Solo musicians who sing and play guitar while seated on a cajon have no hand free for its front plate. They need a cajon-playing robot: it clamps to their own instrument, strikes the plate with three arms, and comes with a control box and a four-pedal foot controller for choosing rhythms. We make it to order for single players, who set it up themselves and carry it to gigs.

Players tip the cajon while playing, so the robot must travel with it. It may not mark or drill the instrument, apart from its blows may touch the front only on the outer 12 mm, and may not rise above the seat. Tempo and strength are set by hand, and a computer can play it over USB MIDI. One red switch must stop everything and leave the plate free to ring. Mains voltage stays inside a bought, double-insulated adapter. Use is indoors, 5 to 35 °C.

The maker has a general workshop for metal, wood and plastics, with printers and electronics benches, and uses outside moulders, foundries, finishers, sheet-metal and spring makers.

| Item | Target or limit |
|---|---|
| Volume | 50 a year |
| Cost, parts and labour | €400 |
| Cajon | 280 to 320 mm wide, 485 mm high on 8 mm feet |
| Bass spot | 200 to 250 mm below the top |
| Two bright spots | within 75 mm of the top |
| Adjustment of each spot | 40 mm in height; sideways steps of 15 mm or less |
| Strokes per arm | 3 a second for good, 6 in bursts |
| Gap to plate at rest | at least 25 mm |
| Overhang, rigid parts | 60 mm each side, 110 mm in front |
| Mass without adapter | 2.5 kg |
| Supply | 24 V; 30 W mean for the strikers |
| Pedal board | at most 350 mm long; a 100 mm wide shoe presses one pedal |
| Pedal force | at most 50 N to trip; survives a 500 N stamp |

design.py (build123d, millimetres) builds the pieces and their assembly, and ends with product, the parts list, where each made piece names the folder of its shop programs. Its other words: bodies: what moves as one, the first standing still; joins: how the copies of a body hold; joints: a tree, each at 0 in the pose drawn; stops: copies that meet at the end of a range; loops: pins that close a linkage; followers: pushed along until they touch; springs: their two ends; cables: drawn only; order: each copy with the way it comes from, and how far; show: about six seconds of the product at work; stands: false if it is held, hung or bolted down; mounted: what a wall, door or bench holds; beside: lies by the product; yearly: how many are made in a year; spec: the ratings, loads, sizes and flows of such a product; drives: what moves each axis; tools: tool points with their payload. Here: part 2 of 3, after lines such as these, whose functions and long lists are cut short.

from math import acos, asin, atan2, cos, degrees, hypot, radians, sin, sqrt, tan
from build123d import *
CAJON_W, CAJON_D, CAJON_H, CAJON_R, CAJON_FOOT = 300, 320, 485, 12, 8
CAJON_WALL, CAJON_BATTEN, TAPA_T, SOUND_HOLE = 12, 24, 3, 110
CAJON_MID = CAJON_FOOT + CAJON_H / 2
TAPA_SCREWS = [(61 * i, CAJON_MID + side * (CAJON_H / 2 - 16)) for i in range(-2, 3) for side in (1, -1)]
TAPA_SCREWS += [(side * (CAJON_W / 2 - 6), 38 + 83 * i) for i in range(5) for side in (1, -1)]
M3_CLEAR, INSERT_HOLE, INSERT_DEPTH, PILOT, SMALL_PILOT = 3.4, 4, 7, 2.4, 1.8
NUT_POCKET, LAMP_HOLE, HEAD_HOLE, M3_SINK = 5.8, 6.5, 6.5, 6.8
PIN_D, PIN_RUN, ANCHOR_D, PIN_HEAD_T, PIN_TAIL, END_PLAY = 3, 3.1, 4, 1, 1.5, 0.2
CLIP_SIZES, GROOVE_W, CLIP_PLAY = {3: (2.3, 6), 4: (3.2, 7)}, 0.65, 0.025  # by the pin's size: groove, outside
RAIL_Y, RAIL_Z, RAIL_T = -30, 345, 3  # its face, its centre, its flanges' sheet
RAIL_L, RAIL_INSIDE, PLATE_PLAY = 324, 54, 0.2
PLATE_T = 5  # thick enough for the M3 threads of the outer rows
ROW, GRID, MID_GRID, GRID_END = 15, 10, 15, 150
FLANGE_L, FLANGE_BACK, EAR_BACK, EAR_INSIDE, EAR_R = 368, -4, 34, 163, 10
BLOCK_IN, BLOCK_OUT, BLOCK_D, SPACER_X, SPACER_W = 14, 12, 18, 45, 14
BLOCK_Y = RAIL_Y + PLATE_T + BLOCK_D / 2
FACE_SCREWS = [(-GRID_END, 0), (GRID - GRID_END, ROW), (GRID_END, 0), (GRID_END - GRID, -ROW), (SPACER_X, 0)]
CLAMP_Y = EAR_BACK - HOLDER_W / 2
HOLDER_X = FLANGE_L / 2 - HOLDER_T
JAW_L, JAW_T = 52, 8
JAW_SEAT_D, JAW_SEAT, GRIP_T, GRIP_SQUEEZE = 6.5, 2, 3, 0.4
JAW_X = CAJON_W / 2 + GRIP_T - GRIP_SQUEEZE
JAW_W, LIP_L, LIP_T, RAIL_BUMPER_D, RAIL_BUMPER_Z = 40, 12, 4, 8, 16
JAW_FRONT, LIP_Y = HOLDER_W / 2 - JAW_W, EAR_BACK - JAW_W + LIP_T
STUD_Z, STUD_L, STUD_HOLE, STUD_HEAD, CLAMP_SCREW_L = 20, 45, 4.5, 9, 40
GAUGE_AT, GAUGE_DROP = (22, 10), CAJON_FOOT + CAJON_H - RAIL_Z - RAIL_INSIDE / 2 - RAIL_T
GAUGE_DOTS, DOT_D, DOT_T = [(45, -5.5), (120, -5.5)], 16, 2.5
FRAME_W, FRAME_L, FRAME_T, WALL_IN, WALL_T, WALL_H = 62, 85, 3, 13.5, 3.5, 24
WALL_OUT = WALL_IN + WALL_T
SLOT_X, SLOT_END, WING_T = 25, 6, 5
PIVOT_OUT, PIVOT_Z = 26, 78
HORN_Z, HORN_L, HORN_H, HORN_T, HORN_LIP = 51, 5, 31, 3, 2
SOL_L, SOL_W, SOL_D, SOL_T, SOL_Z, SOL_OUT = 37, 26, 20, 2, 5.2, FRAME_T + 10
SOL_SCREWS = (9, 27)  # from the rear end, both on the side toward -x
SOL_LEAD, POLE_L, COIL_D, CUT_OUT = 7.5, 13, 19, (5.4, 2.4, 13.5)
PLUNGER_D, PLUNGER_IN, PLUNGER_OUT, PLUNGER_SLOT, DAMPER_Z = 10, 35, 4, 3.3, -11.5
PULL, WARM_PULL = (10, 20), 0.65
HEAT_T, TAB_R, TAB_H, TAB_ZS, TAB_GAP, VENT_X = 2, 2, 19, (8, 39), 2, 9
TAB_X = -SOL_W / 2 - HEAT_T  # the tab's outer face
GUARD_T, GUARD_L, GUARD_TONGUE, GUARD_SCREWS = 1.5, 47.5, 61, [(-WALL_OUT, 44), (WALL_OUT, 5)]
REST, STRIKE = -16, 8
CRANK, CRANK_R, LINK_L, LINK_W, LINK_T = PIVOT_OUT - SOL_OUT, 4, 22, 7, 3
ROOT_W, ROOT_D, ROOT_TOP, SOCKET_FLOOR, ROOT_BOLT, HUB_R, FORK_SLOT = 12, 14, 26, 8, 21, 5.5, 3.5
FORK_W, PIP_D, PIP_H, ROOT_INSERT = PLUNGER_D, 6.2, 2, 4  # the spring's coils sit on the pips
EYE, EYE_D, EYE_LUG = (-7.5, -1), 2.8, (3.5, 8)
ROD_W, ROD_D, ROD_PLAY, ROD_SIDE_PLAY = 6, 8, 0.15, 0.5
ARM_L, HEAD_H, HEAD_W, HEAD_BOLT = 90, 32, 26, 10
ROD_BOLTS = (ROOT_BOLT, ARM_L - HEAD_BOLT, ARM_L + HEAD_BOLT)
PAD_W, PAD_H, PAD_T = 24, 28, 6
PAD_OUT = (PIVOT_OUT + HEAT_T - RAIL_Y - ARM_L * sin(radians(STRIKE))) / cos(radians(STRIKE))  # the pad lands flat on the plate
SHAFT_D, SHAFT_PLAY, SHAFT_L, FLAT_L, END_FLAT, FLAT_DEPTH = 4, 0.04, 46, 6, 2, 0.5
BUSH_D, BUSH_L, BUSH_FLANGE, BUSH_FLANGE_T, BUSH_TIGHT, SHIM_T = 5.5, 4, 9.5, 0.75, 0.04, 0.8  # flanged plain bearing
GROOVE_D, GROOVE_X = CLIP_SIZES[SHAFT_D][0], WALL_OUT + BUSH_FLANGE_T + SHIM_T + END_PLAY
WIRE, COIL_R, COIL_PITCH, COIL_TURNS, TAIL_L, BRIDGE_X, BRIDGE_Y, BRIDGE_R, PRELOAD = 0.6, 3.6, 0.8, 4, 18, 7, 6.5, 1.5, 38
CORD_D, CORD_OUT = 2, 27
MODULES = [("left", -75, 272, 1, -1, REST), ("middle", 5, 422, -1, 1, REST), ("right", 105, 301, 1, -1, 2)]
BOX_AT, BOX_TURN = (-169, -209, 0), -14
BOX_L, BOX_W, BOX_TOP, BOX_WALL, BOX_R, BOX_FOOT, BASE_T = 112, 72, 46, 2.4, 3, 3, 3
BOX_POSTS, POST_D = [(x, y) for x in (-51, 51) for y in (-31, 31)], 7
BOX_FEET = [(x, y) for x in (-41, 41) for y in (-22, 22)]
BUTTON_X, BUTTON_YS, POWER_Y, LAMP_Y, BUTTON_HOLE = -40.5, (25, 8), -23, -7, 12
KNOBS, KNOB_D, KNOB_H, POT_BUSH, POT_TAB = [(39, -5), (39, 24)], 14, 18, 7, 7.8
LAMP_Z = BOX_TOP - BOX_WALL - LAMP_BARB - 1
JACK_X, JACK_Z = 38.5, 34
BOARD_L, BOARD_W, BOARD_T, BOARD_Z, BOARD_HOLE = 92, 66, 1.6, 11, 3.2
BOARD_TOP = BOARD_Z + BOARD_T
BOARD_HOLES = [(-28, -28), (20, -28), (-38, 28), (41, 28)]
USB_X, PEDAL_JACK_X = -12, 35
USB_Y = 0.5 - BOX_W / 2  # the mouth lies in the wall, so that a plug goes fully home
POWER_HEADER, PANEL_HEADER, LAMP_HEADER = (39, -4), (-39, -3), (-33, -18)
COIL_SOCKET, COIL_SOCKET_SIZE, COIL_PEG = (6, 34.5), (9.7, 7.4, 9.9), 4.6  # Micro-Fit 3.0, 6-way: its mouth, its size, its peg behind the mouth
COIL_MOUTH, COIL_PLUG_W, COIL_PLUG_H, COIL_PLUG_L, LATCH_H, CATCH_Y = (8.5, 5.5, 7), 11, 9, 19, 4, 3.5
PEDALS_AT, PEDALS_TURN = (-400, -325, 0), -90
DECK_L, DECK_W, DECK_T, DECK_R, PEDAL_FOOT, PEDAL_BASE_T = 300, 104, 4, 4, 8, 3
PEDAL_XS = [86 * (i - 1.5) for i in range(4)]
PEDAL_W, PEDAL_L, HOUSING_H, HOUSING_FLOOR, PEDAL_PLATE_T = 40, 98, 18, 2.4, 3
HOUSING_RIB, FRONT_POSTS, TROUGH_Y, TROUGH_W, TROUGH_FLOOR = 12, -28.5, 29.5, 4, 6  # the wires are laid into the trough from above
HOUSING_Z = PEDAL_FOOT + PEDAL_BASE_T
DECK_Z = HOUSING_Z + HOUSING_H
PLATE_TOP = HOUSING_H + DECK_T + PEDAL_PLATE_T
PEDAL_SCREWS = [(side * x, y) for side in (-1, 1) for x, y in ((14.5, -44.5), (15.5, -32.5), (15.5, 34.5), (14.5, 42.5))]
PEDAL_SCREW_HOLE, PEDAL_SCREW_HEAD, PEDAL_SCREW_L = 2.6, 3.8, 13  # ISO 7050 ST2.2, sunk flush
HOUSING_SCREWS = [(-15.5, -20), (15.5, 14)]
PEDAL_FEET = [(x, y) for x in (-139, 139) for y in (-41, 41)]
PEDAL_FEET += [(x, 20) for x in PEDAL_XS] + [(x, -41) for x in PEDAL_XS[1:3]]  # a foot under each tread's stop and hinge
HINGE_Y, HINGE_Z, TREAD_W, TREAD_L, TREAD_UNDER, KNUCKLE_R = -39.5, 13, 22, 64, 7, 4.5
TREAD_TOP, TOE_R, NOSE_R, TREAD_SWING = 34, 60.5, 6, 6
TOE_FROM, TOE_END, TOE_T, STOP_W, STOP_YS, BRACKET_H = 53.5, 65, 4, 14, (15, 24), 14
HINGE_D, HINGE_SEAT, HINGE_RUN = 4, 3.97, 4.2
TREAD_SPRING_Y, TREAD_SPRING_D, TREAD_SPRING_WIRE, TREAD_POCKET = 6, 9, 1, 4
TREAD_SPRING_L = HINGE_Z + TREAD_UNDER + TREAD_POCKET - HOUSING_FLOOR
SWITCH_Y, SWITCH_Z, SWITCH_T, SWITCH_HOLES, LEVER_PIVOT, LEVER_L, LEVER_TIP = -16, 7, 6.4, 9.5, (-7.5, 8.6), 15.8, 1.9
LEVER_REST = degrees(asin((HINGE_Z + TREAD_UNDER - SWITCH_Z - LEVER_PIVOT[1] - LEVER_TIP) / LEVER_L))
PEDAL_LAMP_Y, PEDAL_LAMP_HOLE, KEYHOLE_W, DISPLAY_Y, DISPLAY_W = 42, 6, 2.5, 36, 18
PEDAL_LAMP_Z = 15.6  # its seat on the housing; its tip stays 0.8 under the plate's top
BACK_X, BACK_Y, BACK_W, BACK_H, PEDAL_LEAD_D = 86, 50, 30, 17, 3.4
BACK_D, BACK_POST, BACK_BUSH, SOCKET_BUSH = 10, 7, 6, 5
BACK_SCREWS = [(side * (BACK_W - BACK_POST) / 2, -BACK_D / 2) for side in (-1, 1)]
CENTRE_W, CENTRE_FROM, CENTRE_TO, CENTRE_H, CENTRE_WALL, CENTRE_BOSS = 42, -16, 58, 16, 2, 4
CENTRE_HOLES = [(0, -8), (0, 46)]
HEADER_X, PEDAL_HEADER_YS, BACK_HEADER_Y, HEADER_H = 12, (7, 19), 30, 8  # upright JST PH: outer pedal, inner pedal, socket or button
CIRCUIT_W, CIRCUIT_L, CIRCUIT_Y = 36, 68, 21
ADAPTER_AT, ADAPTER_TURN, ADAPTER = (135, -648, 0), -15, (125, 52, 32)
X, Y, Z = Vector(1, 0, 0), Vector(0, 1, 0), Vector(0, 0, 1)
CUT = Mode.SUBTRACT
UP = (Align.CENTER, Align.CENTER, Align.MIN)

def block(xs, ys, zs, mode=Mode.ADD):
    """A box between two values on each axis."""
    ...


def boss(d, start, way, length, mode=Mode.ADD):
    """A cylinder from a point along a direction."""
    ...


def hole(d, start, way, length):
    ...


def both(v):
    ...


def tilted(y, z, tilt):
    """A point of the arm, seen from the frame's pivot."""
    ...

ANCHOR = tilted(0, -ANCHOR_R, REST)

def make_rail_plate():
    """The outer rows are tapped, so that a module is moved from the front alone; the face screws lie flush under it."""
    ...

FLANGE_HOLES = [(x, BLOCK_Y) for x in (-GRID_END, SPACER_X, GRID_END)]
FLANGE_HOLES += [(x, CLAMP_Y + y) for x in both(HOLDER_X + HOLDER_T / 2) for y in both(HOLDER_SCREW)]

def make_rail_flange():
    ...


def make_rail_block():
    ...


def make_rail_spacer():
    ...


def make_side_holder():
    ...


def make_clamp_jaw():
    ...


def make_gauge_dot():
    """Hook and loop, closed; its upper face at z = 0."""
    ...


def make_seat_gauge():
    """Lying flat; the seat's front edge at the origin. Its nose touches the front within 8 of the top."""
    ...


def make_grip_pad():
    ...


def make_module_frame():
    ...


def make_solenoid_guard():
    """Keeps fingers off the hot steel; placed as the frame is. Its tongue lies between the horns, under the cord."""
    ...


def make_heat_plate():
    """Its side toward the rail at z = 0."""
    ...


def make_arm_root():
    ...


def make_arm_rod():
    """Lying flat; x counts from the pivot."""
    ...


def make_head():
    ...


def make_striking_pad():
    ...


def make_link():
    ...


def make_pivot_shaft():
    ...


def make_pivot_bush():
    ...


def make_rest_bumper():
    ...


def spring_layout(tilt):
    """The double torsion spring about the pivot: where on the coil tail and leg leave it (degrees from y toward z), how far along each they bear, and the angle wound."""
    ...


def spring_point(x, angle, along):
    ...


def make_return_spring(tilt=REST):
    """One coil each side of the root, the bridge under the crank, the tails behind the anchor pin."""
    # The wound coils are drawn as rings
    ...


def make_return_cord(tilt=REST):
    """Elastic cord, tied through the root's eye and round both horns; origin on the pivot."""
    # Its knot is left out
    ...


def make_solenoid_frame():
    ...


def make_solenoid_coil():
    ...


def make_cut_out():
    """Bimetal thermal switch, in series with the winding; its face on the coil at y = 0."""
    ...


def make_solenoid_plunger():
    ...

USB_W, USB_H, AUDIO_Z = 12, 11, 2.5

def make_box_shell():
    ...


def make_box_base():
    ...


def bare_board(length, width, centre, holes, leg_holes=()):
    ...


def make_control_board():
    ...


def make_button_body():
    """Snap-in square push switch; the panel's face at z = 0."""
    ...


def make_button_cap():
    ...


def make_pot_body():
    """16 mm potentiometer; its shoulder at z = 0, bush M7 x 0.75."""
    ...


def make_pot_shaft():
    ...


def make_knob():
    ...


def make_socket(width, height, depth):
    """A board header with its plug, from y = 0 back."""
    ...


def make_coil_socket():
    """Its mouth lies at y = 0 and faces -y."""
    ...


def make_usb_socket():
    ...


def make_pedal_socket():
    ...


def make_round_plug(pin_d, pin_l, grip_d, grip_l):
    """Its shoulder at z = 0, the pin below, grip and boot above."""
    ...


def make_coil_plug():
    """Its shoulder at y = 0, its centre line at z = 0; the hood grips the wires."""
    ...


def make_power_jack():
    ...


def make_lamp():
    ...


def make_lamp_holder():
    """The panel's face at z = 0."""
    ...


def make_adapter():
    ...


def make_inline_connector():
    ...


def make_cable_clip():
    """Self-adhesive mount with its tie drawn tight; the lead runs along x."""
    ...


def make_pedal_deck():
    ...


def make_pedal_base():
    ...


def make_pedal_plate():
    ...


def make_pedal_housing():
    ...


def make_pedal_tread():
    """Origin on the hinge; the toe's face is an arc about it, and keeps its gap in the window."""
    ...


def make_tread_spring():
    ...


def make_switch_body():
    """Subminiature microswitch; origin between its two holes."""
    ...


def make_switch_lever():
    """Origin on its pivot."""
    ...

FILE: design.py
def back_holder(opening):
    """A small panel on two posts; its face at y = 0."""
    with BuildPart() as holder:
        block(both(BACK_W / 2), (-BACK_D, 0), (0, BACK_H))
        block(both(BACK_W / 2 - BACK_POST), (-BACK_D, -BOX_WALL), (0, BACK_H), CUT)
        extrude(Plane.XZ * Pos(0, BACK_H / 2) * opening, amount=BOX_WALL, mode=CUT)
        for x, y in BACK_SCREWS:
            hole(PILOT, (x, y, 0), Z, 7.6)
    return holder.part


def make_socket_holder():
    return back_holder(Circle(BACK_BUSH / 2 + 0.15))  # 3.5 mm panel socket


def make_button_holder():
    return back_holder(Rectangle(BUTTON_HOLE, BUTTON_HOLE))


def make_lead_socket():
    """3.5 mm panel socket; its shoulder at z = 0, bush M6 x 0.5."""
    with BuildPart() as socket:
        boss(8, (0, 0, 0), -Z, 10)
        boss(BACK_BUSH, (0, 0, 0), Z, SOCKET_BUSH)
        hole(3.5, (0, 0, SOCKET_BUSH), -Z, 13.5)
        for x in (-2.5, 0, 2.5):  # tags
            block((x - 0.2, x + 0.2), both(1), (-13, -10))
    return socket.part


def make_centre_unit():
    with BuildPart() as tray:
        with BuildSketch():
            with Locations((0, (CENTRE_FROM + CENTRE_TO) / 2)):
                RectangleRounded(CENTRE_W, CENTRE_TO - CENTRE_FROM, 2)
        extrude(amount=CENTRE_H)
        block(both(CENTRE_W / 2 - CENTRE_WALL), (CENTRE_FROM + CENTRE_WALL, CENTRE_TO - CENTRE_WALL), (1.4, CENTRE_H), CUT)
        block(both(CENTRE_W / 2), (PEDAL_HEADER_YS[0] - 7, BACK_HEADER_Y + 6), (CENTRE_BOSS, CENTRE_H), CUT)  # way of the leads
        for x, y in CENTRE_HOLES:
            boss(7, (x, y, 0), Z, CENTRE_BOSS)
            hole(M3_CLEAR, (x, y, 0), Z, CENTRE_BOSS)
    return tray.part


def make_header(ways):
    """An upright JST PH header with its plug, its row along y."""
    with BuildPart() as header:
        Box(4.5, 2 * ways + 1.9, HEADER_H, align=UP)
    return header.part


def make_pedal_circuit():
    return bare_board(CIRCUIT_W, CIRCUIT_L, (0, CIRCUIT_Y), CENTRE_HOLES)


# ---------------------------------------------------------------- cajon


def make_cajon_shell():
    with BuildPart() as shell:
        with BuildSketch(Plane.XZ.offset(-TAPA_T)):
            RectangleRounded(CAJON_W, CAJON_H, CAJON_R)
        extrude(amount=TAPA_T - CAJON_D)
        block(both(CAJON_W / 2 - CAJON_WALL), (0, CAJON_BATTEN), both(CAJON_H / 2 - CAJON_BATTEN), CUT)
        block(both(CAJON_W / 2 - CAJON_WALL), (CAJON_BATTEN, CAJON_D - 6), both(CAJON_H / 2 - CAJON_WALL), CUT)
        hole(SOUND_HOLE, (0, CAJON_D, 50), -Y, 6)
        for x, z in TAPA_SCREWS:
            hole(3, (x, 0, z - CAJON_MID), Y, 17)
    return shell.part


def make_cajon_plate():
    with BuildPart() as plate:
        with BuildSketch(Plane.XZ):
            RectangleRounded(CAJON_W, CAJON_H, CAJON_R)
        extrude(amount=-TAPA_T)
        with Locations(*[Plane((x, 0, z - CAJON_MID), z_dir=-Y) for x, z in TAPA_SCREWS]):
            CounterSinkHole(1.5, 3, TAPA_T, 90)
    return plate.part


def make_cajon_screw():
    with BuildPart() as screw:
        boss(3, (0, 0, 0), -Z, 16)
        with Locations((0, 0, -1.5)):
            Cone(1.5, 3, 1.5, align=UP)
        with PolarLocations(0, 2, angular_range=180):
            Box(3.2, 0.7, 2, mode=CUT)
    return screw.part


# ---------------------------------------------------------------- standard parts


def make_screw(d, length, head_d, head_h, key=None, dome=0.3):
    """A screw with a hexagon socket of that size, or a cross recess; the head bears at z = 0."""
    with BuildPart() as screw:
        boss(head_d, (0, 0, 0), Z, head_h)
        fillet(screw.edges().sort_by(Axis.Z)[-1], dome)
        boss(d, (0, 0, 0), -Z, length)
        chamfer(screw.edges().sort_by(Axis.Z)[0], 0.12 * d)
        with BuildSketch(Plane.XY.offset(head_h)):
            if key:
                RegularPolygon(key / 2, 6, major_radius=False)
            else:
                Rectangle(0.5 * head_d, 0.12 * head_d)
                Rectangle(0.12 * head_d, 0.5 * head_d)
        extrude(amount=-0.55 * head_h, mode=CUT)
    return screw.part


def cap_screw(length):
    return make_screw(3, length, 5.5, 3, 2.5)  # ISO 4762 M3


def button_screw(length):
    return make_screw(3, length, 5.7, 1.65, 2, 1.4)  # ISO 7380 M3


def tapping_screw(length):
    return make_screw(2.9, length, 5.5, 2.4, dome=1)


def make_clamp_screw():
    with BuildPart() as screw:
        with BuildSketch():
            RegularPolygon(5, 6, major_radius=False)  # ISO 4017 M6
        extrude(amount=4)
        with BuildSketch(Plane.XZ):
            Polygon((0, 0), (6, 0), (6, 3.4), (5, 4), (0, 4), align=None)
        revolve(axis=Axis.Z, mode=Mode.INTERSECT)
        boss(6, (0, 0, 0), -Z, CLAMP_SCREW_L)
        chamfer(screw.edges().sort_by(Axis.Z)[0], 0.6)
    return screw.part


def make_sunk_screw(d, length, head_d, key=None):
    """A countersunk screw with a hexagon socket of that size, or a cross recess; the top of its head at z = 0."""
    with BuildPart() as screw:
        boss(d, (0, 0, 0), -Z, length)
        chamfer(screw.edges().sort_by(Axis.Z)[0], 0.1 * d)
        with Locations(Plane.XY.reverse()):
            Cone(head_d / 2, d / 2, (head_d - d) / 2, align=UP)
        with BuildSketch():
            if key:
                RegularPolygon(key / 2, 6, major_radius=False)
            else:
                Rectangle(0.5 * head_d, 0.12 * head_d)
                Rectangle(0.12 * head_d, 0.5 * head_d)
        extrude(amount=-0.375 * d, mode=CUT)
    return screw.part


def make_set_screw():
    with BuildPart() as screw:
        boss(3, (0, 0, 0), -Z, 6)
        chamfer(screw.edges().sort_by(Axis.Z)[0], 0.36)
        with BuildSketch():
            RegularPolygon(0.75, 6, major_radius=False)
        extrude(amount=-1.5, mode=CUT)
    return screw.part


def make_nut(d, flats, height, collar=0):
    with BuildPart() as nut:
        with BuildSketch():
            RegularPolygon(flats / 2, 6, major_radius=False)
        extrude(amount=height)
        if collar:
            boss(0.94 * flats, (0, 0, height), Z, collar)
            fillet(nut.edges().sort_by(Axis.Z)[-1], 0.5)
        hole(d, (0, 0, 0), Z, height + collar)
    return nut.part


def make_ring(outside, inside, length, start=0):
    with BuildPart() as ring:
        boss(outside, (0, 0, start), Z, length)
        hole(inside, (0, 0, start), Z, length)
    return ring.part


def make_pin(d, length, start=0):
    with BuildPart() as pin:
        boss(d, (0, 0, start), Z, length)
        chamfer(pin.edges().filter_by(GeomType.CIRCLE), 0.1 * d)
    return pin.part


def make_headed_pin(d, grip):
    """A plain steel pin; its head bears at z = 0, and its clip's groove lies beyond the grip."""
    groove = grip + END_PLAY
    with BuildPart() as pin:
        boss(d + 2, (0, 0, 0), Z, PIN_HEAD_T)
        boss(d, (0, 0, 0), -Z, groove + GROOVE_W + PIN_TAIL)
        chamfer(pin.edges().sort_by(Axis.Z)[0], 0.4)
        with BuildSketch(Plane.XZ):
            with Locations((CLIP_SIZES[d][0] / 2, -groove)):
                Rectangle(1, GROOVE_W, align=(Align.MIN, Align.MAX))
        revolve(axis=Axis.Z, mode=CUT)
    return pin.part


def make_e_clip(pin):
    groove, outside = CLIP_SIZES[pin]
    with BuildPart() as clip:
        with BuildSketch():
            Circle(outside / 2)
            Circle(groove / 2, mode=CUT)
            Polygon((0, -0.41 * groove), (4, -0.47 * groove), (4, 0.47 * groove), (0, 0.41 * groove), align=None, mode=CUT)
        extrude(amount=GROOVE_W - 2 * CLIP_PLAY)
    return clip.part


def make_foot(d, height):
    with BuildPart() as foot:
        with Locations((0, 0, -height)):
            Cone(0.42 * d, d / 2, height, align=UP)
    return foot.part


# ---------------------------------------------------------------- places


def on(point, way, x_dir=None):
    """A place whose z axis points that way."""
    return Plane(origin=point, x_dir=x_dir, z_dir=way).location


def where(place, *point):
    return (place * Pos(*point)).position


def heading(place, *way):
    return where(place, *way) - place.position


def plunger_z(tilt):
    """Height of the plunger's pin in the frame."""
    y, z = tilted(CRANK, 0, tilt)
    return PIVOT_Z + z - sqrt(LINK_L**2 - (CRANK - y) ** 2)


def link_place(tilt):
    y, z = tilted(CRANK, 0, tilt)
    top, bottom = Vector(-LINK_T / 2, y - PIVOT_OUT, z + PIVOT_Z), Vector(-LINK_T / 2, -SOL_OUT, plunger_z(tilt))
    return on((top + bottom) / 2, X, top - bottom)


FRAMES = [Pos(x, RAIL_Y - HEAT_T, z) * Rot(0, 90 - 90 * up, 0) for _, x, z, up, _, _ in MODULES]
TILTS = [m[5] for m in MODULES]
PIVOTS = [f * Pos(0, -PIVOT_OUT, PIVOT_Z) for f in FRAMES]
ARMS = [p * Rot(-tilt, 0, 0) for p, tilt in zip(PIVOTS, TILTS)]
SOLENOIDS = [f * Pos(0, -SOL_OUT, SOL_Z) for f in FRAMES]
PLUNGERS = [f * Pos(0, -SOL_OUT, plunger_z(tilt)) for f, tilt in zip(FRAMES, TILTS)]
PADS = [a * Pos(0, PAD_OUT, ARM_L) * Rot(STRIKE, 0, 0) * on((0, -PAD_T, 0), Y, X) for a in ARMS]
MODULE_SCREWS = [(m[1] + x, RAIL_Z + m[4] * ROW) for m in MODULES for x in both(SLOT_X)]
BOLTS = [a * Pos(0, 0, z) for a in ARMS for z in ROD_BOLTS]
BLOCKS = [Pos(-GRID_END, BLOCK_Y, RAIL_Z), Pos(GRID_END, BLOCK_Y, RAIL_Z) * Rot(0, 180, 0)]
CLAMPS = [on((0, CLAMP_Y, RAIL_Z), side * X, -side * Z) for side in (-1, 1)]
BOX = Pos(BOX_AT) * Rot(0, 0, BOX_TURN)
PEDAL_BOARD = Pos(PEDALS_AT) * Rot(0, 0, PEDALS_TURN)
PEDALS = [PEDAL_BOARD * Pos(x, 0, HOUSING_Z) for x in PEDAL_XS]
SWITCHES = [p * Pos(0, SWITCH_Y, SWITCH_Z) for p in PEDALS]
BUTTON_HOLDER, SOCKET_HOLDER = [PEDAL_BOARD * Pos(x, BACK_Y, HOUSING_Z) for x in both(BACK_X)]
BANK_BUTTON, LEAD_SOCKET = BUTTON_HOLDER * on((0, 0, BACK_H / 2), Y, Z), SOCKET_HOLDER * on((0, -BOX_WALL, BACK_H / 2), Y, X)
PEDAL_HEADERS = [(HEADER_X * (1 if x > 0 else -1), PEDAL_HEADER_YS[0 < k < 3]) for k, x in enumerate(PEDAL_XS)]
CIRCUIT = PEDAL_BOARD * Pos(0, 0, HOUSING_Z + CENTRE_BOSS)
ADAPTER_PLACE = Pos(ADAPTER_AT) * Rot(0, 0, ADAPTER_TURN)
POTS = [BOX * Pos(x, y, BOX_TOP - BOX_WALL) for x, y in KNOBS]
COIL_MOUTH_AT = BOX * Pos(*COIL_SOCKET, BOARD_TOP) * Rot(0, 0, 180)
COIL_PLUG = COIL_MOUTH_AT * Pos(0, 0, COIL_SOCKET_SIZE[1] / 2)

# The harness: three in-line connectors (centre, direction toward the box) and three tapes
CONNECTORS = [(Vector(-88, -20, 291), -X), (Vector(-124, -36, 362), Vector(-0.3, 0, -1).normalized()), (Vector(-165, -25, 263), Vector(1, -0.2, -0.9).normalized())]
TAPES = [(Vector(-120, -40, 218), Vector(12, -4, -13).normalized()), (Vector(-73, -61, 160), Vector(10, -6, -16).normalized()), (Vector(-53, -118, 44), Vector(-14, -8, -12).normalized())]
TAPE_L, LEAD_D, CLIP_H = 19, 1.2, 3
SLEEVE = (Vector(-126, -125, 20), Vector(-22, 11, -3).normalized())  # on the left pair, behind the box
CLIPS = [Pos(x, BLOCK_Y, RAIL_Z - RAIL_INSIDE / 2 - RAIL_T) * Rot(180, 0, 0) for x in (60, -30, -125)]
CLIPS += [FRAMES[k] * on((VENT_X + 7, HEAT_T, 7), Y, Z) for k in (0, 1)]  # behind the left and middle frames

if __name__ == "__main__":
    flange, frame, root, rod, head, pad = make_rail_flange(), make_module_frame(), make_arm_root(), make_arm_rod(), make_head(), make_striking_pad()
    insert, rail_screw, lamp, clip = make_ring(INSERT_HOLE, 3, 5, -5), button_screw(8), make_lamp(), make_cable_clip()
    cap, button, short_tapping = make_button_cap(), make_button_body(), tapping_screw(9.5)
    spring, cord, link_pin = make_return_spring(), make_return_cord(), make_headed_pin(PIN_D, FORK_W)
    shaft_clip, pin_clip = make_e_clip(SHAFT_D), make_e_clip(PIN_D)

    def copies(piece, places):
        return [place * piece for place in places]

    def pairs(places, x, outward=True):
        return [p * on((side * x, 0, 0), side * X if outward else -side * X, -Y) for p in places for side in (-1, 1)]

    assembly = Compound(children=[
        Pos(0, 0, CAJON_MID) * make_cajon_shell(),  # Cajon shell-1
        Pos(0, 0, CAJON_MID) * make_cajon_plate(),  # Cajon plate-1
        *copies(make_cajon_screw(), [on((x, 0, z), -Y) for x, z in TAPA_SCREWS]),  # Cajon screw
        *copies(make_foot(30, CAJON_FOOT), [Pos(x, y, CAJON_FOOT) for x in both(115) for y in (40, CAJON_D - 40)]),  # Cajon foot
        on((0, RAIL_Y + PLATE_T, RAIL_Z), -Y, X) * make_rail_plate(),  # Rail plate-1
        *copies(flange, [Pos(0, 0, RAIL_Z + RAIL_INSIDE / 2), Pos(0, 0, RAIL_Z - RAIL_INSIDE / 2 - RAIL_T)]),  # Rail flange
        *copies(make_rail_block(), BLOCKS),  # Rail block
        Pos(SPACER_X, BLOCK_Y, RAIL_Z) * make_rail_spacer(),  # Rail spacer-1
        *copies(insert, [on((x, RAIL_Y + PLATE_T, RAIL_Z + z), -Y) for x, z in FACE_SCREWS]),  # Insert
        *copies(insert, [on((x, y, RAIL_Z + end * RAIL_INSIDE / 2), end * Z) for end in (1, -1) for x, y in FLANGE_HOLES[:3]]),  # Insert
        *copies(make_sunk_screw(3, 10, 6.72, 2), [on((x, RAIL_Y + (M3_SINK - 6.72) / 2, RAIL_Z + z), -Y) for x, z in FACE_SCREWS]),  # Face screw, thread lock
        *copies(rail_screw, [on((x, y, RAIL_Z + end * (RAIL_INSIDE / 2 + RAIL_T)), end * Z) for end in (1, -1) for x, y in FLANGE_HOLES]),  # Rail screw, thread lock
        *copies(make_side_holder(), [c * Pos(0, 0, HOLDER_X) for c in CLAMPS]),  # Side holder
        *copies(make_clamp_jaw(), [c * Pos(0, 0, JAW_X) for c in CLAMPS]),  # Clamp jaw
        *copies(make_foot(RAIL_BUMPER_D, -LIP_Y), [c * on((z, LIP_Y - CLAMP_Y, JAW_X - LIP_L + RAIL_BUMPER_D / 2 + 0.5), -Y) for c in CLAMPS for z in both(RAIL_BUMPER_Z)]),  # Rail bumper
        *copies(make_grip_pad(), [c * Pos(0, 0, JAW_X - GRIP_T) for c in CLAMPS]),  # Grip pad
        *copies(make_sunk_screw(4, STUD_L, 8.96, 2.5), [c * on((z, 0, JAW_X), -Z) for c in CLAMPS for z in both(STUD_Z)]),  # Guide screw
        *copies(make_nut(4, 7, 3.2), [c * Pos(z, 0, FLANGE_L / 2) for c in CLAMPS for z in both(STUD_Z)]),  # Guide nut
        *copies(make_clamp_screw(), [c * Pos(0, 0, JAW_X + JAW_T - JAW_SEAT + CLAMP_SCREW_L) for c in CLAMPS]),  # Clamp screw
        *copies(frame, FRAMES),  # Module frame
        *copies(make_solenoid_guard(), FRAMES),  # Solenoid guard
        *copies(tapping_screw(8), [f * on((x, -WALL_H - GUARD_T, z), -Y) for f in FRAMES for x, z in GUARD_SCREWS]),  # Guard screw
        *copies(make_heat_plate(), [f * on((0, HEAT_T, 0), -Y, X) for f in FRAMES]),  # Heat plate
        *copies(make_ring(7, 3.2, 0.5), [on((x, RAIL_Y - HEAT_T - WING_T, z), -Y) for x, z in MODULE_SCREWS]),  # Module washer
        *copies(button_screw(12), [on((x, RAIL_Y - HEAT_T - WING_T - 0.5, z), -Y) for x, z in MODULE_SCREWS]),  # Module screw, thread lock
        *copies(make_solenoid_frame(), SOLENOIDS),  # Solenoid frame
        *copies(make_solenoid_coil(), SOLENOIDS),  # Solenoid coil
        *copies(make_solenoid_plunger(), PLUNGERS),  # Solenoid plunger
        *copies(make_ring(16, PLUNGER_D, 2, DAMPER_Z), PLUNGERS),  # Solenoid damper
        *copies(make_cut_out(), [s * Pos(0, COIL_D / 2, SOL_L / 2) for s in SOLENOIDS]),  # Thermal cut-out
        *copies(button_screw(4), [s * on((TAB_X, 0, z), -X) for s in SOLENOIDS for z in SOL_SCREWS]),  # Solenoid screw, thread lock
        *copies(link_pin, [p * on((FORK_W / 2, 0, 0), X) for p in PLUNGERS]),  # Plunger pin
        *copies(make_link(), [f * link_place(tilt) for f, tilt in zip(FRAMES, TILTS)]),  # Link
        *copies(link_pin, [a * on((FORK_W / 2, CRANK, 0), X) for a in ARMS]),  # Crank pin
        *copies(pin_clip, [p * on((-FORK_W / 2 - END_PLAY - CLIP_PLAY, 0, 0), -X, Y) for p in PLUNGERS]),  # Pin clip
        *copies(pin_clip, [a * on((-FORK_W / 2 - END_PLAY - CLIP_PLAY, CRANK, 0), -X, -Y) for a in ARMS]),  # Pin clip
        *copies(root, ARMS),  # Arm root
        *copies(make_pivot_shaft(), [a * on((0, 0, 0), X, Y) for a in ARMS]),  # Pivot shaft
        *copies(make_ring(INSERT_HOLE, 3, ROOT_INSERT, -ROOT_INSERT), [a * Pos(0, 0, SOCKET_FLOOR) for a in ARMS]),  # Root insert
        *copies(make_set_screw(), [a * Pos(0, 0, (SHAFT_D - SHAFT_PLAY) / 2 - FLAT_DEPTH + 6) for a in ARMS]),  # Set screw, thread lock
        *copies(make_pivot_bush(), pairs(PIVOTS, WALL_OUT, False)),  # Pivot bush
        *copies(make_ring(9, 4.3, SHIM_T), pairs(ARMS, GROOVE_X - SHIM_T)),  # Shim
        *copies(shaft_clip, pairs(ARMS, GROOVE_X + CLIP_PLAY)),  # E-clip
        *copies(make_headed_pin(ANCHOR_D, 2 * WALL_OUT), [p * on((-WALL_OUT, *ANCHOR), -X) for p in PIVOTS]),  # Anchor pin
        *copies(shaft_clip, [p * on((WALL_OUT + END_PLAY + CLIP_PLAY, *ANCHOR), X, Y) for p in PIVOTS]),  # E-clip
        *copies(make_rest_bumper(), [p * on((0, *ANCHOR), X) for p in PIVOTS]),  # Rest bumper
        *copies(spring, PIVOTS[:2]),  # Return spring
        PIVOTS[2] * make_return_spring(TILTS[2]),  # Right return spring-1
        PIVOTS[0] * cord,  # Left return cord-1
        PIVOTS[1] * cord,  # Middle return cord-1
        PIVOTS[2] * make_return_cord(TILTS[2]),  # Right return cord-1
        *copies(rod, [a * on((ROD_W / 2, 0, 0), -X, Z) for a in ARMS]),  # Arm rod
        *copies(head, [a * Pos(0, 0, ARM_L) for a in ARMS]),  # Head
        *copies(pad, PADS),  # Striking pad
        *copies(cap_screw(14), [b * on((-ROOT_W / 2, 0, 0), -X) for b in BOLTS]),  # Arm bolt
        *copies(make_nut(3, 5.5, 2.4, 1.6), [b * on((ROD_W / 2, 0, 0), X, Y) for b in BOLTS]),  # Arm nut
        *copies(make_inline_connector(), [on(p, way, way.cross(Y)) for p, way in CONNECTORS]),  # Harness connector
        *copies(make_ring(4, 2 * LEAD_D, 16, -8), [on(p + way * 17.5, way) for p, way in CONNECTORS[1:]] + [on(*SLEEVE)]),  # Harness sleeve
        *copies(make_ring(6.6, 5.4, TAPE_L, -TAPE_L / 2), [on(p, way) for p, way in TAPES]),  # Harness tape
        *copies(clip, CLIPS),  # Cable clip
        BOX * make_box_base(),  # Box base-1
        BOX * make_box_shell(),  # Box shell-1
        *copies(make_foot(10, BOX_FOOT), [BOX * Pos(x, y, BOX_FOOT) for x, y in BOX_FEET]),  # Box foot
        *copies(short_tapping, [BOX * on((x, y, BOX_FOOT), -Z) for x, y in BOX_POSTS]),  # Case screw
        BOX * Pos(0, 0, BOARD_Z) * make_control_board(),  # Control board-1
        *copies(tapping_screw(8), [BOX * Pos(x, y, BOARD_TOP) for x, y in BOARD_HOLES]),  # Board screw
        BOX * Pos(USB_X, USB_Y, BOARD_TOP) * make_usb_socket(),  # USB socket-1
        BOX * Pos(PEDAL_JACK_X, -BOARD_W / 2, BOARD_TOP) * make_pedal_socket(),  # Pedal socket-1
        COIL_MOUTH_AT * make_coil_socket(),  # Coil socket-1
        COIL_PLUG * make_coil_plug(),  # Coil plug-1
        BOX * Pos(*POWER_HEADER, BOARD_TOP) * Pos(0, -4.3) * make_socket(7.9, 14, 8.6),  # Power connector-1
        BOX * Pos(*PANEL_HEADER, BOARD_TOP) * Pos(0, -8.7) * make_socket(5.8, 9.8, 17.4),  # Panel connector-1
        BOX * Pos(*LAMP_HEADER, BOARD_TOP) * Rot(0, 0, 90) * make_socket(5.9, 4.8, 7.6),  # Lamp connector-1
        *copies(button, [BOX * Pos(BUTTON_X, y, BOX_TOP) for y in BUTTON_YS]),  # Button switch
        *copies(cap, [BOX * Pos(BUTTON_X, y, BOX_TOP) for y in BUTTON_YS]),  # Button cap
        BOX * Pos(BUTTON_X, POWER_Y, BOX_TOP) * button,  # Stop switch-1
        BOX * Pos(BUTTON_X, POWER_Y, BOX_TOP) * cap,  # Stop button-1
        BOX * Pos(BUTTON_X, LAMP_Y, LAMP_Z) * lamp,  # Status lamp-1
        BOX * Pos(BUTTON_X, LAMP_Y, BOX_TOP) * make_lamp_holder(),  # Lamp holder-1
        *copies(make_pot_body(), POTS),  # Potentiometer
        *copies(make_pot_shaft(), POTS),  # Potentiometer shaft
        *copies(make_nut(POT_BUSH, 10, 2), [p * Pos(0, 0, BOX_WALL) for p in POTS]),  # Potentiometer nut
        *copies(make_knob(), [p * Pos(0, 0, 4) for p in POTS]),  # Knob
        BOX * on((JACK_X, -BOX_W / 2, JACK_Z), -Y) * make_power_jack(),  # Power jack-1
        BOX * on((JACK_X, BOX_WALL - BOX_W / 2, JACK_Z), Y, X) * make_nut(8, 13, 4),  # Jack nut-1
        BOX * on((JACK_X, -BOX_W / 2 - 2, JACK_Z), -Y) * make_round_plug(5.5, 9.5, 10.5, 24),  # Power plug-1
        BOX * on((PEDAL_JACK_X, -BOARD_W / 2, BOARD_TOP + AUDIO_Z), -Y) * make_round_plug(3.5, 13.5, 8, 22),  # Pedal plug-1
        ADAPTER_PLACE * make_adapter(),  # Mains adapter-1
        *copies(make_gauge_dot(), [PEDAL_BOARD * Pos(x, y, PEDAL_FOOT) for x, y in GAUGE_DOTS]),  # Gauge dot
        PEDAL_BOARD * Pos(*GAUGE_AT, PEDAL_FOOT - DOT_T - DECK_T) * Rot(0, 0, 90) * make_seat_gauge(),  # Seat gauge-1
        PEDAL_BOARD * Pos(0, 0, PEDAL_FOOT) * make_pedal_base(),  # Pedal base-1
        *copies(make_foot(20, PEDAL_FOOT), [PEDAL_BOARD * Pos(x, y, PEDAL_FOOT) for x, y in PEDAL_FEET]),  # Pedal foot
        *copies(make_pedal_housing(), PEDALS),  # Pedal housing
        *copies(short_tapping, [p * on((x, y, -PEDAL_BASE_T), -Z) for p in PEDALS for x, y in HOUSING_SCREWS]),  # Case screw
        *copies(make_pedal_tread(), [p * Pos(0, HINGE_Y, HINGE_Z) for p in PEDALS]),  # Pedal tread
        *copies(make_pin(HINGE_D, PEDAL_W), [p * on((-PEDAL_W / 2, HINGE_Y, HINGE_Z), X) for p in PEDALS]),  # Hinge pin
        *copies(make_tread_spring(), [p * Pos(0, TREAD_SPRING_Y, HOUSING_FLOOR) for p in PEDALS]),  # Tread spring
        *copies(make_switch_body(), SWITCHES),  # Foot switch
        *copies(make_switch_lever(), [s * Pos(0, *LEVER_PIVOT) * Rot(LEVER_REST, 0, 0) for s in SWITCHES]),  # Foot switch lever
        *copies(make_screw(2.2, 13, 4.2, 1.8, dome=0.7), [s * on((SWITCH_T / 2, y, 0), X) for s in SWITCHES for y in both(SWITCH_HOLES / 2)]),  # Switch screw
        SOCKET_HOLDER * make_socket_holder(),  # Socket holder-1
        LEAD_SOCKET * make_lead_socket(),  # Lead socket-1
        LEAD_SOCKET * Pos(0, 0, BOX_WALL) * make_nut(BACK_BUSH, 8, 2),  # Lead socket nut-1
        LEAD_SOCKET * Pos(0, 0, SOCKET_BUSH) * make_round_plug(3.5, 13.5, 11, 27),  # Lead plug-1
        BUTTON_HOLDER * make_button_holder(),  # Button holder-1
        BANK_BUTTON * button,  # Button switch-3
        BANK_BUTTON * cap,  # Bank button-1
        *copies(short_tapping, [h * on((x, y, -PEDAL_BASE_T), -Z) for h in (SOCKET_HOLDER, BUTTON_HOLDER) for x, y in BACK_SCREWS]),  # Case screw
        PEDAL_BOARD * Pos(0, 0, DECK_Z) * make_pedal_deck(),  # Pedal deck-1
        *copies(make_pedal_plate(), [p * Pos(0, 0, HOUSING_H + DECK_T) for p in PEDALS]),  # Pedal plate
        *copies(make_sunk_screw(2.2, PEDAL_SCREW_L, PEDAL_SCREW_HEAD), [p * Pos(x, y, PLATE_TOP) for p in PEDALS for x, y in PEDAL_SCREWS]),  # Pedal screw
        *copies(lamp, [p * Pos(0, PEDAL_LAMP_Y, PEDAL_LAMP_Z) for p in PEDALS]),  # Pedal lamp
        PEDAL_BOARD * Pos(0, 0, HOUSING_Z) * make_centre_unit(),  # Centre unit-1
        CIRCUIT * make_pedal_circuit(),  # Pedal circuit-1
        *copies(button_screw(14), [PEDAL_BOARD * on((x, y, PEDAL_FOOT), -Z) for x, y in CENTRE_HOLES]),  # Centre screw
        *copies(make_nut(3, 5.5, 2.4, 1.6), [CIRCUIT * Pos(x, y, BOARD_T) for x, y in CENTRE_HOLES]),  # Centre nut
        *copies(make_header(4), [CIRCUIT * Pos(x, y, BOARD_T) for x, y in PEDAL_HEADERS]),  # Pedal connector
        CIRCUIT * Pos(HEADER_X, BACK_HEADER_Y, BOARD_T) * make_header(3),  # Lead connector-1
        CIRCUIT * Pos(-HEADER_X, BACK_HEADER_Y, BOARD_T) * make_header(2),  # Button connector-1
    ])


# ---------------------------------------------------------------- product


def v(vector):
    return [round(c, 3) for c in vector]


def names(piece, *numbers):
    return [f"{piece}-{n}" for n in numbers]


def run(first, last):
    return range(first, last + 1)


def put(copies, way=None, travel=30):
    return {"put": copies, "from": v(way), "travel": travel} if way else {"put": copies}


def made(folder, material, finish, **more):
    return {"folder": folder, "material": material, "finish": finish, **more}


def bought(name, finish, material, grams, **more):
    return {"bought": name, "finish": finish, "material": material, "grams": grams, **more}


def thread(d, pitch, start, end, male=False):
    return {"male": male, "d": d, "pitch": pitch, "from": list(start), "to": list(end)}


def route(*points):
    """Places and directions along a way. A point without a direction heads from the point before to the point after."""
    given = [p if isinstance(p, tuple) and len(p) == 2 else (p, None) for p in points]
    at = [Vector(p) for p, _ in given]
    steps = [(b - a).normalized() for a, b in zip(at, at[1:])]
    means = [a + b for a, b in zip(steps[:1] + steps, steps + steps[-1:])]
    return [(p, (mean if way is None else Vector(way)).normalized()) for p, (_, way), mean in zip(at, given, means)]


def cable(d, finish, *points):
    return {"d": d, "finish": finish, "through": [["stand", v(p), v(way)] for p, way in route(*points)]}


def cores(d, colours, across, points, terminals=()):
    """Wires side by side along one way; across: how they lie at its start. Each may begin on a terminal of its own."""
    path, sides = route(*points), []
    before = path[0][1]
    across = (across - before * across.dot(before)).normalized()
    for _, way in path:
        across, before = across - (before + way) * (across.dot(way) / (1 + before.dot(way))), way
        sides.append(across * d)
    middle = (len(colours) - 1) / 2
    return [cable(d, f"{colour} plastic", *terminals[i:i + 1], *[(p + side * (i - middle), way) for (p, way), side in zip(path, sides)]) for i, colour in enumerate(colours)]


def local(place, *points):
    """Cable points given in the coordinates of a place."""
    return [(where(place, *p[0]), heading(place, *p[1])) if len(p) == 2 else where(place, *p) for p in points]


def blue_pair(k, above, below):
    """From connector k through the three tapes to the plug on the box."""
    start, way = CONNECTORS[k]

    def strand(point, along, spread=1.45):
        across = along.cross(Y).normalized()
        return point + (across * cos(radians(120 * k)) + along.cross(across) * sin(radians(120 * k))) * spread

    taped = [[(strand(p + along * s, along), along) for s in both(TAPE_L / 2 + 1)] for p, along in TAPES]
    free = [(strand(Vector(p), Vector(along).normalized(), 2.4), along) for p, along in (((-46, -77, 120), (4, -3, -8)), ((-34, -97, 77), (-1, -4, -8)))]
    plug = local(COIL_PLUG, *[((3 * (1 - k), -COIL_PLUG_L - y, 0), (0, 1, 0)) for y in (4, 0)])
    return cores(LEAD_D, ("#232a78", "#1c2160"), way.cross(Y), [(start + way * 8.5, way), (start + way * 27, way), *above, *taped[0], *taped[1], *free, *taped[2], *below, *plug])


def coil_pair(k, *points):
    end, way = CONNECTORS[k]
    coil = local(SOLENOIDS[k], ((0, -SOL_LEAD, SOL_T), DOWN), ((0, -SOL_LEAD, -3), DOWN))
    return cores(LEAD_D, ("#e6dcc0", "#e6dcc0"), X, [*coil, *points, (end - way * 8.5, way)])


def tied(*clips):
    return [(where(c, x, 0, CLIP_H), heading(c, way, 0, 0)) for c, way in clips for x in both(5 * way)]

def hook_up(place, colours, terminals, *points):
    """Thin wires from a part's terminals to a plug, in the coordinates of a place."""
    ends = local(place, *terminals)
    return cores(HOOK_UP_D, colours, ends[-1][0] - ends[0][0], local(place, *points), ends)


def power_wire(colour, *points):
    return cable(1.6, f"{colour} plastic", *local(BOX, *points))


def slack(y, z, x, width=9):
    """A service loop in the box: out along +x, round at x, and back, width further along y."""
    return ((x, y, z), (1, 0, 0)), ((x + abs(width) / 2, y + width / 2, z), (0, width, 0)), ((x, y + width, z), (-1, 0, 0))


def to_header(side, y, level):
    """From the mouth of an inner pedal's trough, over the pedal circuit, down into the plug at y."""
    mouth, top, near = PEDAL_XS[2] - PEDAL_W / 2, CENTRE_BOSS + BOARD_T + HEADER_H, abs(y - TROUGH_Y) < TROUGH_W
    along = [] if near else [((side * (mouth - 2.5), TROUGH_Y - 4, level + 2), (0, -1, 0.6))]
    return ((side * (mouth + 1), TROUGH_Y, level), (-side, 0, 0)), *along, ((side * (HEADER_X + 3.6), y, top + 3.3), (-side, 0, 0)), ((side * HEADER_X, y, top), DOWN)


DOWN, HOOK_UP_D = (0, 0, -1), 0.8
PANEL_TOP, POWER_TOP, TERMINAL_Z = BOARD_TOP + 9.8, BOARD_TOP + 14, BOX_TOP - 17
UNDER_DECK = PEDAL_BOARD * Pos(0, 0, HOUSING_Z)

# Supply: mains adapter, 24 V 5 A -> power plug and jack -> red latching stop switch -> fuse, reverse diode and soft start (Q4, 2 A into the storage capacitor) on the control board.
# 24 V rail, 4.4 A in a pulse: three coils of 16 ohms, each on a MOSFET (Q1 to Q3) with a resettable fuse against shorted leads (F3 to F5), through the coil plug, a blue pair, a harness connector and its cream pair.
# A coil that stays on, by a hung program or a shorted MOSFET, is switched off by the thermal cut-out in series with its winding.
# 5 V rail, 1 A at most, from the converter on the control board: the controller, the lamp, and through the panel connector two buttons and two potentiometers;
# through the pedal lead the pedal circuit, which reads four foot switches and the bank button at 2 mA each, and lights four lamps. The stop switch cuts both rails, and the springs lift the heads.
cables = [
    *coil_pair(0, ((-69, -40, 263), (0.4, 1, 0)), ((-59, -27, 271), (0, 0, 1)), *tied((CLIPS[3], 1))),
    *coil_pair(1, ((-3, -40, 432), (-0.5, 1, 0)), ((-11, -27, 423), DOWN), *tied((CLIPS[4], 1)), (-13, -21, 392), ((-28, -18, 376.4), (-1, 0, 0)), ((-92, -21, 376.4), (-1, -0.2, 0)), (-112, -29, 379)),
    *coil_pair(2, ((102, -41, 292), (-0.3, 1, 0)), (93, -22, 299), *tied(*[(c, -1) for c in CLIPS[:3]]), (-146, -18, 307), (-163, -20, 294), (-173, -22, 279)),
    *blue_pair(0, [(-130, -22, 292), (-147, -26, 282), (-152, -31, 265), (-143, -35, 245)], [(-84, -132, 28), *[(SLEEVE[0] + SLEEVE[1] * s, SLEEVE[1]) for s in both(9)], (-152, -100, 19), (-174, -96, 19), (-184, -120, 16), (-172, -137, 14), (-156, -141, 15)]),
    *blue_pair(1, [(-135, -36, 312), (-138, -37, 282), (-134, -39, 251)], [(-84, -135, 28), (-104, -136, 22), (-127, -131, 20), (-145, -139, 17)]),
    *blue_pair(2, [(-137, -35, 236)], [(-84, -138, 27), (-106, -146, 19), (-135, -143, 14)]),
    # The adapter's two-core cord and the three-core pedal lead, each drawn as its jacket
    cable(4, "black rubber", *local(BOX, ((JACK_X, -BOX_W / 2 - 35, JACK_Z), (0, -1, 0))),
          (-155, -308, 21), (-143, -329, 8), (-121, -345, 2), (-84, -359, 2), (-50, -372, 2), (-29, -397, 2), (-26, -435, 2), (-42, -495, 2), (-23, -520, 2), (9, -545, 2), (26, -585, 6),
          *local(ADAPTER_PLACE, ((-ADAPTER[0] / 2 - 14, 0, ADAPTER[2] / 2), (1, 0, 0)))),
    cable(PEDAL_LEAD_D, "black rubber", *local(BOX, ((PEDAL_JACK_X, -BOARD_W / 2 - 31, BOARD_TOP + AUDIO_Z), (0, -1, 0))),
          (-160, -305, 7), (-163, -332, 1.7), (-170, -362, 1.7), (-190, -402, 1.7), (-237, -411, 1.7), (-275, -413, 8), *local(LEAD_SOCKET, ((0, 0, SOCKET_BUSH + 36), DOWN))),
    # In the box: jack to stop switch, stop switch to board, and the way back. Each wire from shell to board has a service loop, so that the shell lifts 70 and all plugs can be reached.
    power_wire("red", ((JACK_X - 1.5, -23, JACK_Z), (0, 1, 0)), ((30, -16, 34), (-1, 0, 0)), (-5, -25, 33), ((BUTTON_X + 1.4, POWER_Y - 2.5, TERMINAL_Z + 1), (-1, 0, 0))),
    power_wire("red", ((BUTTON_X + 1.4, POWER_Y + 2.5, TERMINAL_Z + 1), (1, 0, 0)), ((-8, -19, 28), (1, 0.3, 0)), ((-4, 8, 27), (0, 1, 0)), ((4, 16, 28), (1, 0, 0)), ((22, 12, 32), (1, -0.3, 0)),
               ((POWER_HEADER[0] - 5, POWER_HEADER[1] + 6, POWER_TOP + 6.5), (0.5, -1, 0)), ((POWER_HEADER[0] - 2, POWER_HEADER[1], POWER_TOP), DOWN)),
    power_wire("black", ((JACK_X + 1.5, -23, JACK_Z), (0, 1, 0)), ((32, -14, 33), (-1, 0, 0)), ((-8, -18, 34), (-1, 0, 0)), ((-15, -11, 34), (0, 1, 0)), ((-8, -4, 34), (1, 0, 0)), ((18, -9, 34.5), (1, 0, 0)),
               ((POWER_HEADER[0] - 4.5, POWER_HEADER[1] - 2, POWER_TOP + 6.8), (1, 0.3, 0)), ((POWER_HEADER[0] + 2, POWER_HEADER[1], POWER_TOP), DOWN)),
    *hook_up(BOX, ("red", "black"), [((BUTTON_X + x, LAMP_Y, LAMP_Z - 4), DOWN) for x in both(1.2)],
             ((-34.5, -9, 30.5), (1, -0.2, -0.4)), *slack(-5, 24.5, 5, -8), ((-18, -15, 20), (-1, -0.3, -0.5)), ((*LAMP_HEADER, BOARD_TOP + 2.4), (-1, 0, 0))),
]
for place in SOLENOIDS:  # from the cut-out to two tags on the bobbin's cheek
    for x in both(1.5):
        cables.append(cable(HOOK_UP_D, "#e6dcc0 plastic", *local(place, ((x, (COIL_D + CUT_OUT[1]) / 2, (SOL_L - CUT_OUT[2]) / 2), DOWN), ((x, SOL_D / 2, SOL_T + 1.5), DOWN))))
for y, pin, z, width in zip(BUTTON_YS, (6, 3.5), (34, 31), (-9, 9)):
    terminals = [((BUTTON_X + 1.4, y + dy, TERMINAL_Z + 1), (1, 0, 0)) for dy in both(2.5)]
    cables += hook_up(BOX, ("grey", "black"), terminals, ((-27, y, z), (1, 0, 0)), *slack(y + 3, z, 4, width), ((-28, pin + 1, z - 4), (-1, -0.5, -0.2)), ((PANEL_HEADER[0], PANEL_HEADER[1] + pin, PANEL_TOP), DOWN))
for (x, y), pin, z in zip(KNOBS, (-4.5, -1), (38, 41)):
    terminals = [((x - 14, y + dy, BOX_TOP - BOX_WALL - 2.2), (-1, 0, 0)) for dy in (-5, 0, 5)]
    cables += hook_up(BOX, ("red", "grey", "black"), terminals, ((x - 32, y, z), (-1, 0, 0)), ((-10, y, z), (-1, 0, 0)), ((-15, y - 5, z), (0, -1, 0)), ((-10, y - 10, z), (1, 0, 0)), *slack(y - 10, z, 4, -10),
                      ((-27, pin - 3, z - 5), (-1, 0, -0.5)), ((PANEL_HEADER[0], PANEL_HEADER[1] + pin, PANEL_TOP), DOWN))
for x, (_, y) in zip(PEDAL_XS, PEDAL_HEADERS):  # each pedal's switch and lamp share a plug; their wires lie in the troughs, one pair over the other
    side, outer = (1 if x > 0 else -1), abs(x) > BACK_X
    inward, level = (-side, 0, 0), TROUGH_FLOOR + (5 if outer else 2)
    terminals = [((x + 1, SWITCH_Y + dy, 2), (1, 0.3, 0)) for dy in (0, -8)]
    cables += hook_up(UNDER_DECK, ("grey", "black"), terminals, ((x + 6.3, SWITCH_Y + 5, 2.8), (0.2, 1, 0.2)), *[((x + 9.2, at, 4.2), (0, 1, 0)) for at in (0, STOP_YS[1])],
                      ((x + 9.2 - side * 4, TROUGH_Y, TROUGH_FLOOR + 1.5), (-side, 0, 0.2)), *[((side * (PEDAL_XS[2] + PEDAL_W / 2), TROUGH_Y, level), inward)] * outer, *to_header(side, y - 2, level))
    terminals = [((x + dx, PEDAL_LAMP_Y, PEDAL_LAMP_Z - 4), DOWN) for dx in both(1)]
    cables += hook_up(UNDER_DECK, ("green", "black"), terminals, ((x, PEDAL_LAMP_Y - 5, 7), (0, -1, 0)), ((x - side * 7, TROUGH_Y, TROUGH_FLOOR + 3.5), inward),
                      *[((side * (PEDAL_XS[2] + PEDAL_W / 2), TROUGH_Y, level + 1.5), inward)] * outer, *to_header(side, y + 2, level + 1.5))
for side, colours, tags, deep in ((1, ("red", "grey", "black"), (-2.5, 0, 2.5), BOX_WALL + 13), (-1, ("grey", "black"), both(2.5), 17)):  # from the lead's socket and the bank button
    terminals = [((side * BACK_X + x, BACK_Y - deep, BACK_H / 2), (0, -1, 0)) for x in tags]
    cables += hook_up(UNDER_DECK, colours, terminals, ((side * (BACK_X - 9), TROUGH_Y - 3, 11), (-side, 0, 0.2)), ((side * (PEDAL_XS[2] + PEDAL_W / 2), TROUGH_Y, 15), (-side, 0, 0)), *to_header(side, BACK_HEADER_Y, 15))

SPRINGS = ["Return spring-1", "Return spring-2", "Right return spring-1"]
CORDS = ["Left return cord-1", "Middle return cord-1", "Right return cord-1"]
bodies, joints, loops, joins, springs, stops, followers, drives, module_steps, pedal_steps = {"stand": []}, [], [], [], [], [], [], [], [], []

for k, (name, *_) in enumerate(MODULES):
    n, two, three = k + 1, (2 * k + 1, 2 * k + 2), run(3 * k + 1, 3 * k + 3)
    arm, plunger, link, tilt = f"{name} arm", f"{name} plunger", f"{name} link", TILTS[k]
    plunger_clip, crank_clip, anchor_clip = f"Pin clip-{n}", f"Pin clip-{n + 3}", f"E-clip-{n + 6}"
    across, along, back, up = heading(ARMS[k], 1, 0, 0), heading(ARMS[k], 0, 0, 1), heading(ARMS[k], 0, 1, 0), heading(FRAMES[k], 0, 0, 1)
    bodies[arm] = [f"{p}-{n}" for p in ("Arm root", "Arm rod", "Head", "Striking pad", "Pivot shaft", "Root insert", "Set screw, thread lock", "Crank pin")] + [crank_clip] + names("E-clip", *two) + names("Shim", *two) + names("Arm bolt", *three) + names("Arm nut", *three)
    bodies[plunger] = [f"{p}-{n}" for p in ("Solenoid plunger", "Solenoid damper", "Plunger pin")] + [plunger_clip]
    bodies[link] = [f"Link-{n}"]
    joints += [
        {"name": arm, "type": "hinge", "on": "stand", "moves": arm, "at": v(PIVOTS[k].position), "axis": v(-across), "range": [REST - tilt, STRIKE - tilt]},
        {"name": link, "type": "hinge", "on": arm, "moves": link, "at": v(where(ARMS[k], 0, CRANK, 0)), "axis": v(across)},
        {"name": plunger, "type": "slide", "on": "stand", "moves": plunger, "at": v(PLUNGERS[k].position), "axis": v(-up), "range": [round(plunger_z(tilt) - plunger_z(t), 2) for t in (REST, STRIKE)]},
    ]
    loops.append({"between": [link, plunger], "at": v(PLUNGERS[k].position), "axis": v(across)})
    stops += [{"joint": arm, "at": REST - tilt, "between": [f"Arm root-{n}", f"Rest bumper-{n}"]}, {"joint": arm, "at": STRIKE - tilt, "between": [f"Striking pad-{n}", "Cajon plate-1"]}]
    # The solenoid only pulls, and open loop; its torques are the mean over the stroke, with the coil warm and cold; spring and cord bring the arm back in about 70 ms
    torque = sum(PULL) / 2 * CRANK / 1000
    drives.append({"joint": arm, "by": [f"Solenoid coil-{n}", f"Solenoid plunger-{n}"], "rated": round(WARM_PULL * torque, 3), "peak": round(torque, 3), "speed": 1000, "brake": False})
    springs += [
        {"copy": SPRINGS[k], "from": ["stand", v(where(PIVOTS[k], *spring_point(0, spring_layout(tilt)[0], -spring_layout(tilt)[2])))], "to": [arm, v(where(ARMS[k], 0, BRIDGE_Y, -CRANK_R - WIRE / 2))]},
        {"copy": CORDS[k], "from": ["stand", v(where(FRAMES[k], 0, -CORD_OUT, HORN_Z - CORD_D / 2))], "to": [arm, v(where(ARMS[k], 0, *EYE))]},
    ]
    joins += [[b, f"Module frame-{n}", "press"] for b in names("Pivot bush", *two)]
    joins += [[f"Rest bumper-{n}", f"Anchor pin-{n}", "press"], [f"Striking pad-{n}", f"Head-{n}", "glue"]]
    joins.append([f"Thermal cut-out-{n}", f"Solenoid coil-{n}", "glue"])  # with heat-conducting silicone
    joins.append([f"Root insert-{n}", f"Arm root-{n}", "press"])  # melted in
    joins += [[c, f"Pivot shaft-{n}", "snap"] for c in names("E-clip", *two)]
    joins += [[plunger_clip, f"Plunger pin-{n}", "snap"], [crank_clip, f"Crank pin-{n}", "snap"], [anchor_clip, f"Anchor pin-{n}", "snap"]]
    module_steps += [
        {"group": f"{name} solenoid", "steps": [put([f"Solenoid {p}-{n}" for p in ("frame", "coil", "plunger", "damper")]), put([f"Thermal cut-out-{n}"], Y)]},
        {"group": f"{name} root", "steps": [
            put([f"Arm root-{n}"]), put([f"Root insert-{n}"], along), put([SPRINGS[k]], -along),  # its coils are sprung apart, and close over the pips
            put([f"Link-{n}"], back), put([f"Crank pin-{n}"], across), put([crank_clip], back, 8)]},
        {"group": f"{name} module", "steps": [
            put([f"Module frame-{n}"]), put([f"Pivot bush-{two[0]}"], -across), put([f"Pivot bush-{two[1]}"], across),
            put([f"Rest bumper-{n}"], -Y), put([f"Anchor pin-{n}"], -across, 50), put([anchor_clip], -Y, 8),
            put([f"Heat plate-{n}"], Y), put([f"@{name} solenoid"], -Y, 50), put(names("Solenoid screw, thread lock", *two), -across),
            put([f"@{name} root"], along, 40), put([f"Pivot shaft-{n}"], across, 50), put([f"Set screw, thread lock-{n}"], along),
            put([f"Shim-{two[0]}"], -across), put([f"Shim-{two[1]}"], across), put(names("E-clip", *two), back, 8), put([f"Plunger pin-{n}"], across, 40), put([plunger_clip], -Y),
            put([f"Arm rod-{n}"], along), put([f"Head-{n}"], along, 40), put(names("Arm nut", *three), across), put(names("Arm bolt", *three), -across), put([f"Striking pad-{n}"], back),
            put([f"Solenoid guard-{n}"], -Y), put(names("Guard screw", *two), -Y),
            {"put": [CORDS[k]], "in_place": "tied"}]},
        put([f"@{name} module"], -Y, 60), put(names("Module washer", *two), -Y, 50), put(names("Module screw, thread lock", *two), -Y, 50),
    ]

for k, place in enumerate(PEDALS):
    n, tread, lever = k + 1, f"pedal {k + 1}", f"foot switch {k + 1}"
    across = heading(place, 1, 0, 0)
    bodies[tread], bodies[lever] = [f"Pedal tread-{n}"], [f"Foot switch lever-{n}"]
    joints += [
        {"name": tread, "type": "hinge", "on": "stand", "moves": tread, "at": v(where(place, 0, HINGE_Y, HINGE_Z)), "axis": v(-across), "range": [0, TREAD_SWING]},
        {"name": lever, "type": "hinge", "on": "stand", "moves": lever, "at": v(where(SWITCHES[k], 0, *LEVER_PIVOT)), "axis": v(-across), "range": [0, 13]},  # sprung inside the switch
    ]
    followers.append({"joint": lever, "between": [f"Foot switch lever-{n}", f"Pedal tread-{n}"], "toward": -1})
    stops += [{"joint": tread, "at": 0, "between": [f"Pedal tread-{n}", "Pedal deck-1"]}, {"joint": tread, "at": TREAD_SWING, "between": [f"Pedal tread-{n}", f"Pedal housing-{n}"]}]
    springs.append({"copy": f"Tread spring-{n}", "from": ["stand", v(where(place, 0, TREAD_SPRING_Y, HOUSING_FLOOR))], "to": [tread, v(where(place, 0, TREAD_SPRING_Y, HOUSING_FLOOR + TREAD_SPRING_L))]})
    joins += [[f"Hinge pin-{n}", f"Pedal housing-{n}", "press"], [f"Pedal lamp-{n}", f"Pedal housing-{n}", "glue"], [f"Pedal connector-{n}", "Pedal circuit-1", "solder"]]
    pedal_steps += [
        {"group": tread, "steps": [
            put([f"Pedal housing-{n}"]), put([f"Foot switch-{n}", f"Foot switch lever-{n}"], Z), put(names("Switch screw", 2 * k + 1, 2 * k + 2), across),
            put([f"Pedal lamp-{n}"], Z), put([f"Tread spring-{n}"], Z), put([f"Pedal tread-{n}"], Z), put([f"Hinge pin-{n}"], across, 50)]},
        put([f"@{tread}"], Z), put(names("Case screw", 2 * k + 5, 2 * k + 6), -Z),
    ]

for k, place in enumerate(POTS):
    n, knob = k + 1, ("tempo knob", "strength knob")[k]
    bodies[knob] = [f"Potentiometer shaft-{n}", f"Knob-{n}"]
    joints.append({"name": knob, "type": "hinge", "on": "stand", "moves": knob, "at": v(place.position), "axis": [0, 0, -1], "range": [-150, 150], "holds_by": [f"Potentiometer-{n}", f"Potentiometer shaft-{n}"]})
    joins.append([f"Knob-{n}", f"Potentiometer shaft-{n}", "press"])

POSTS = {"Rail block-1": (1, 2, 6, 9), "Rail block-2": (3, 4, 8, 11), "Rail spacer-1": (5, 7, 10)}  # their inserts: face, top, bottom
joins += [[i, post, "press"] for post, inserts in POSTS.items() for i in names("Insert", *inserts)]  # melted in
# Feet, bumpers and tie mounts stick by their own adhesive ("glue"); plugs hold by their springs and come out by hand ("press")
for n in (1, 2):
    joins += [[p, f"Clamp jaw-{n}", "glue"] for p in [f"Grip pad-{n}", *names("Rail bumper", 2 * n - 1, 2 * n)]] + [[f"Button switch-{n}", "Box shell-1", "snap"]]
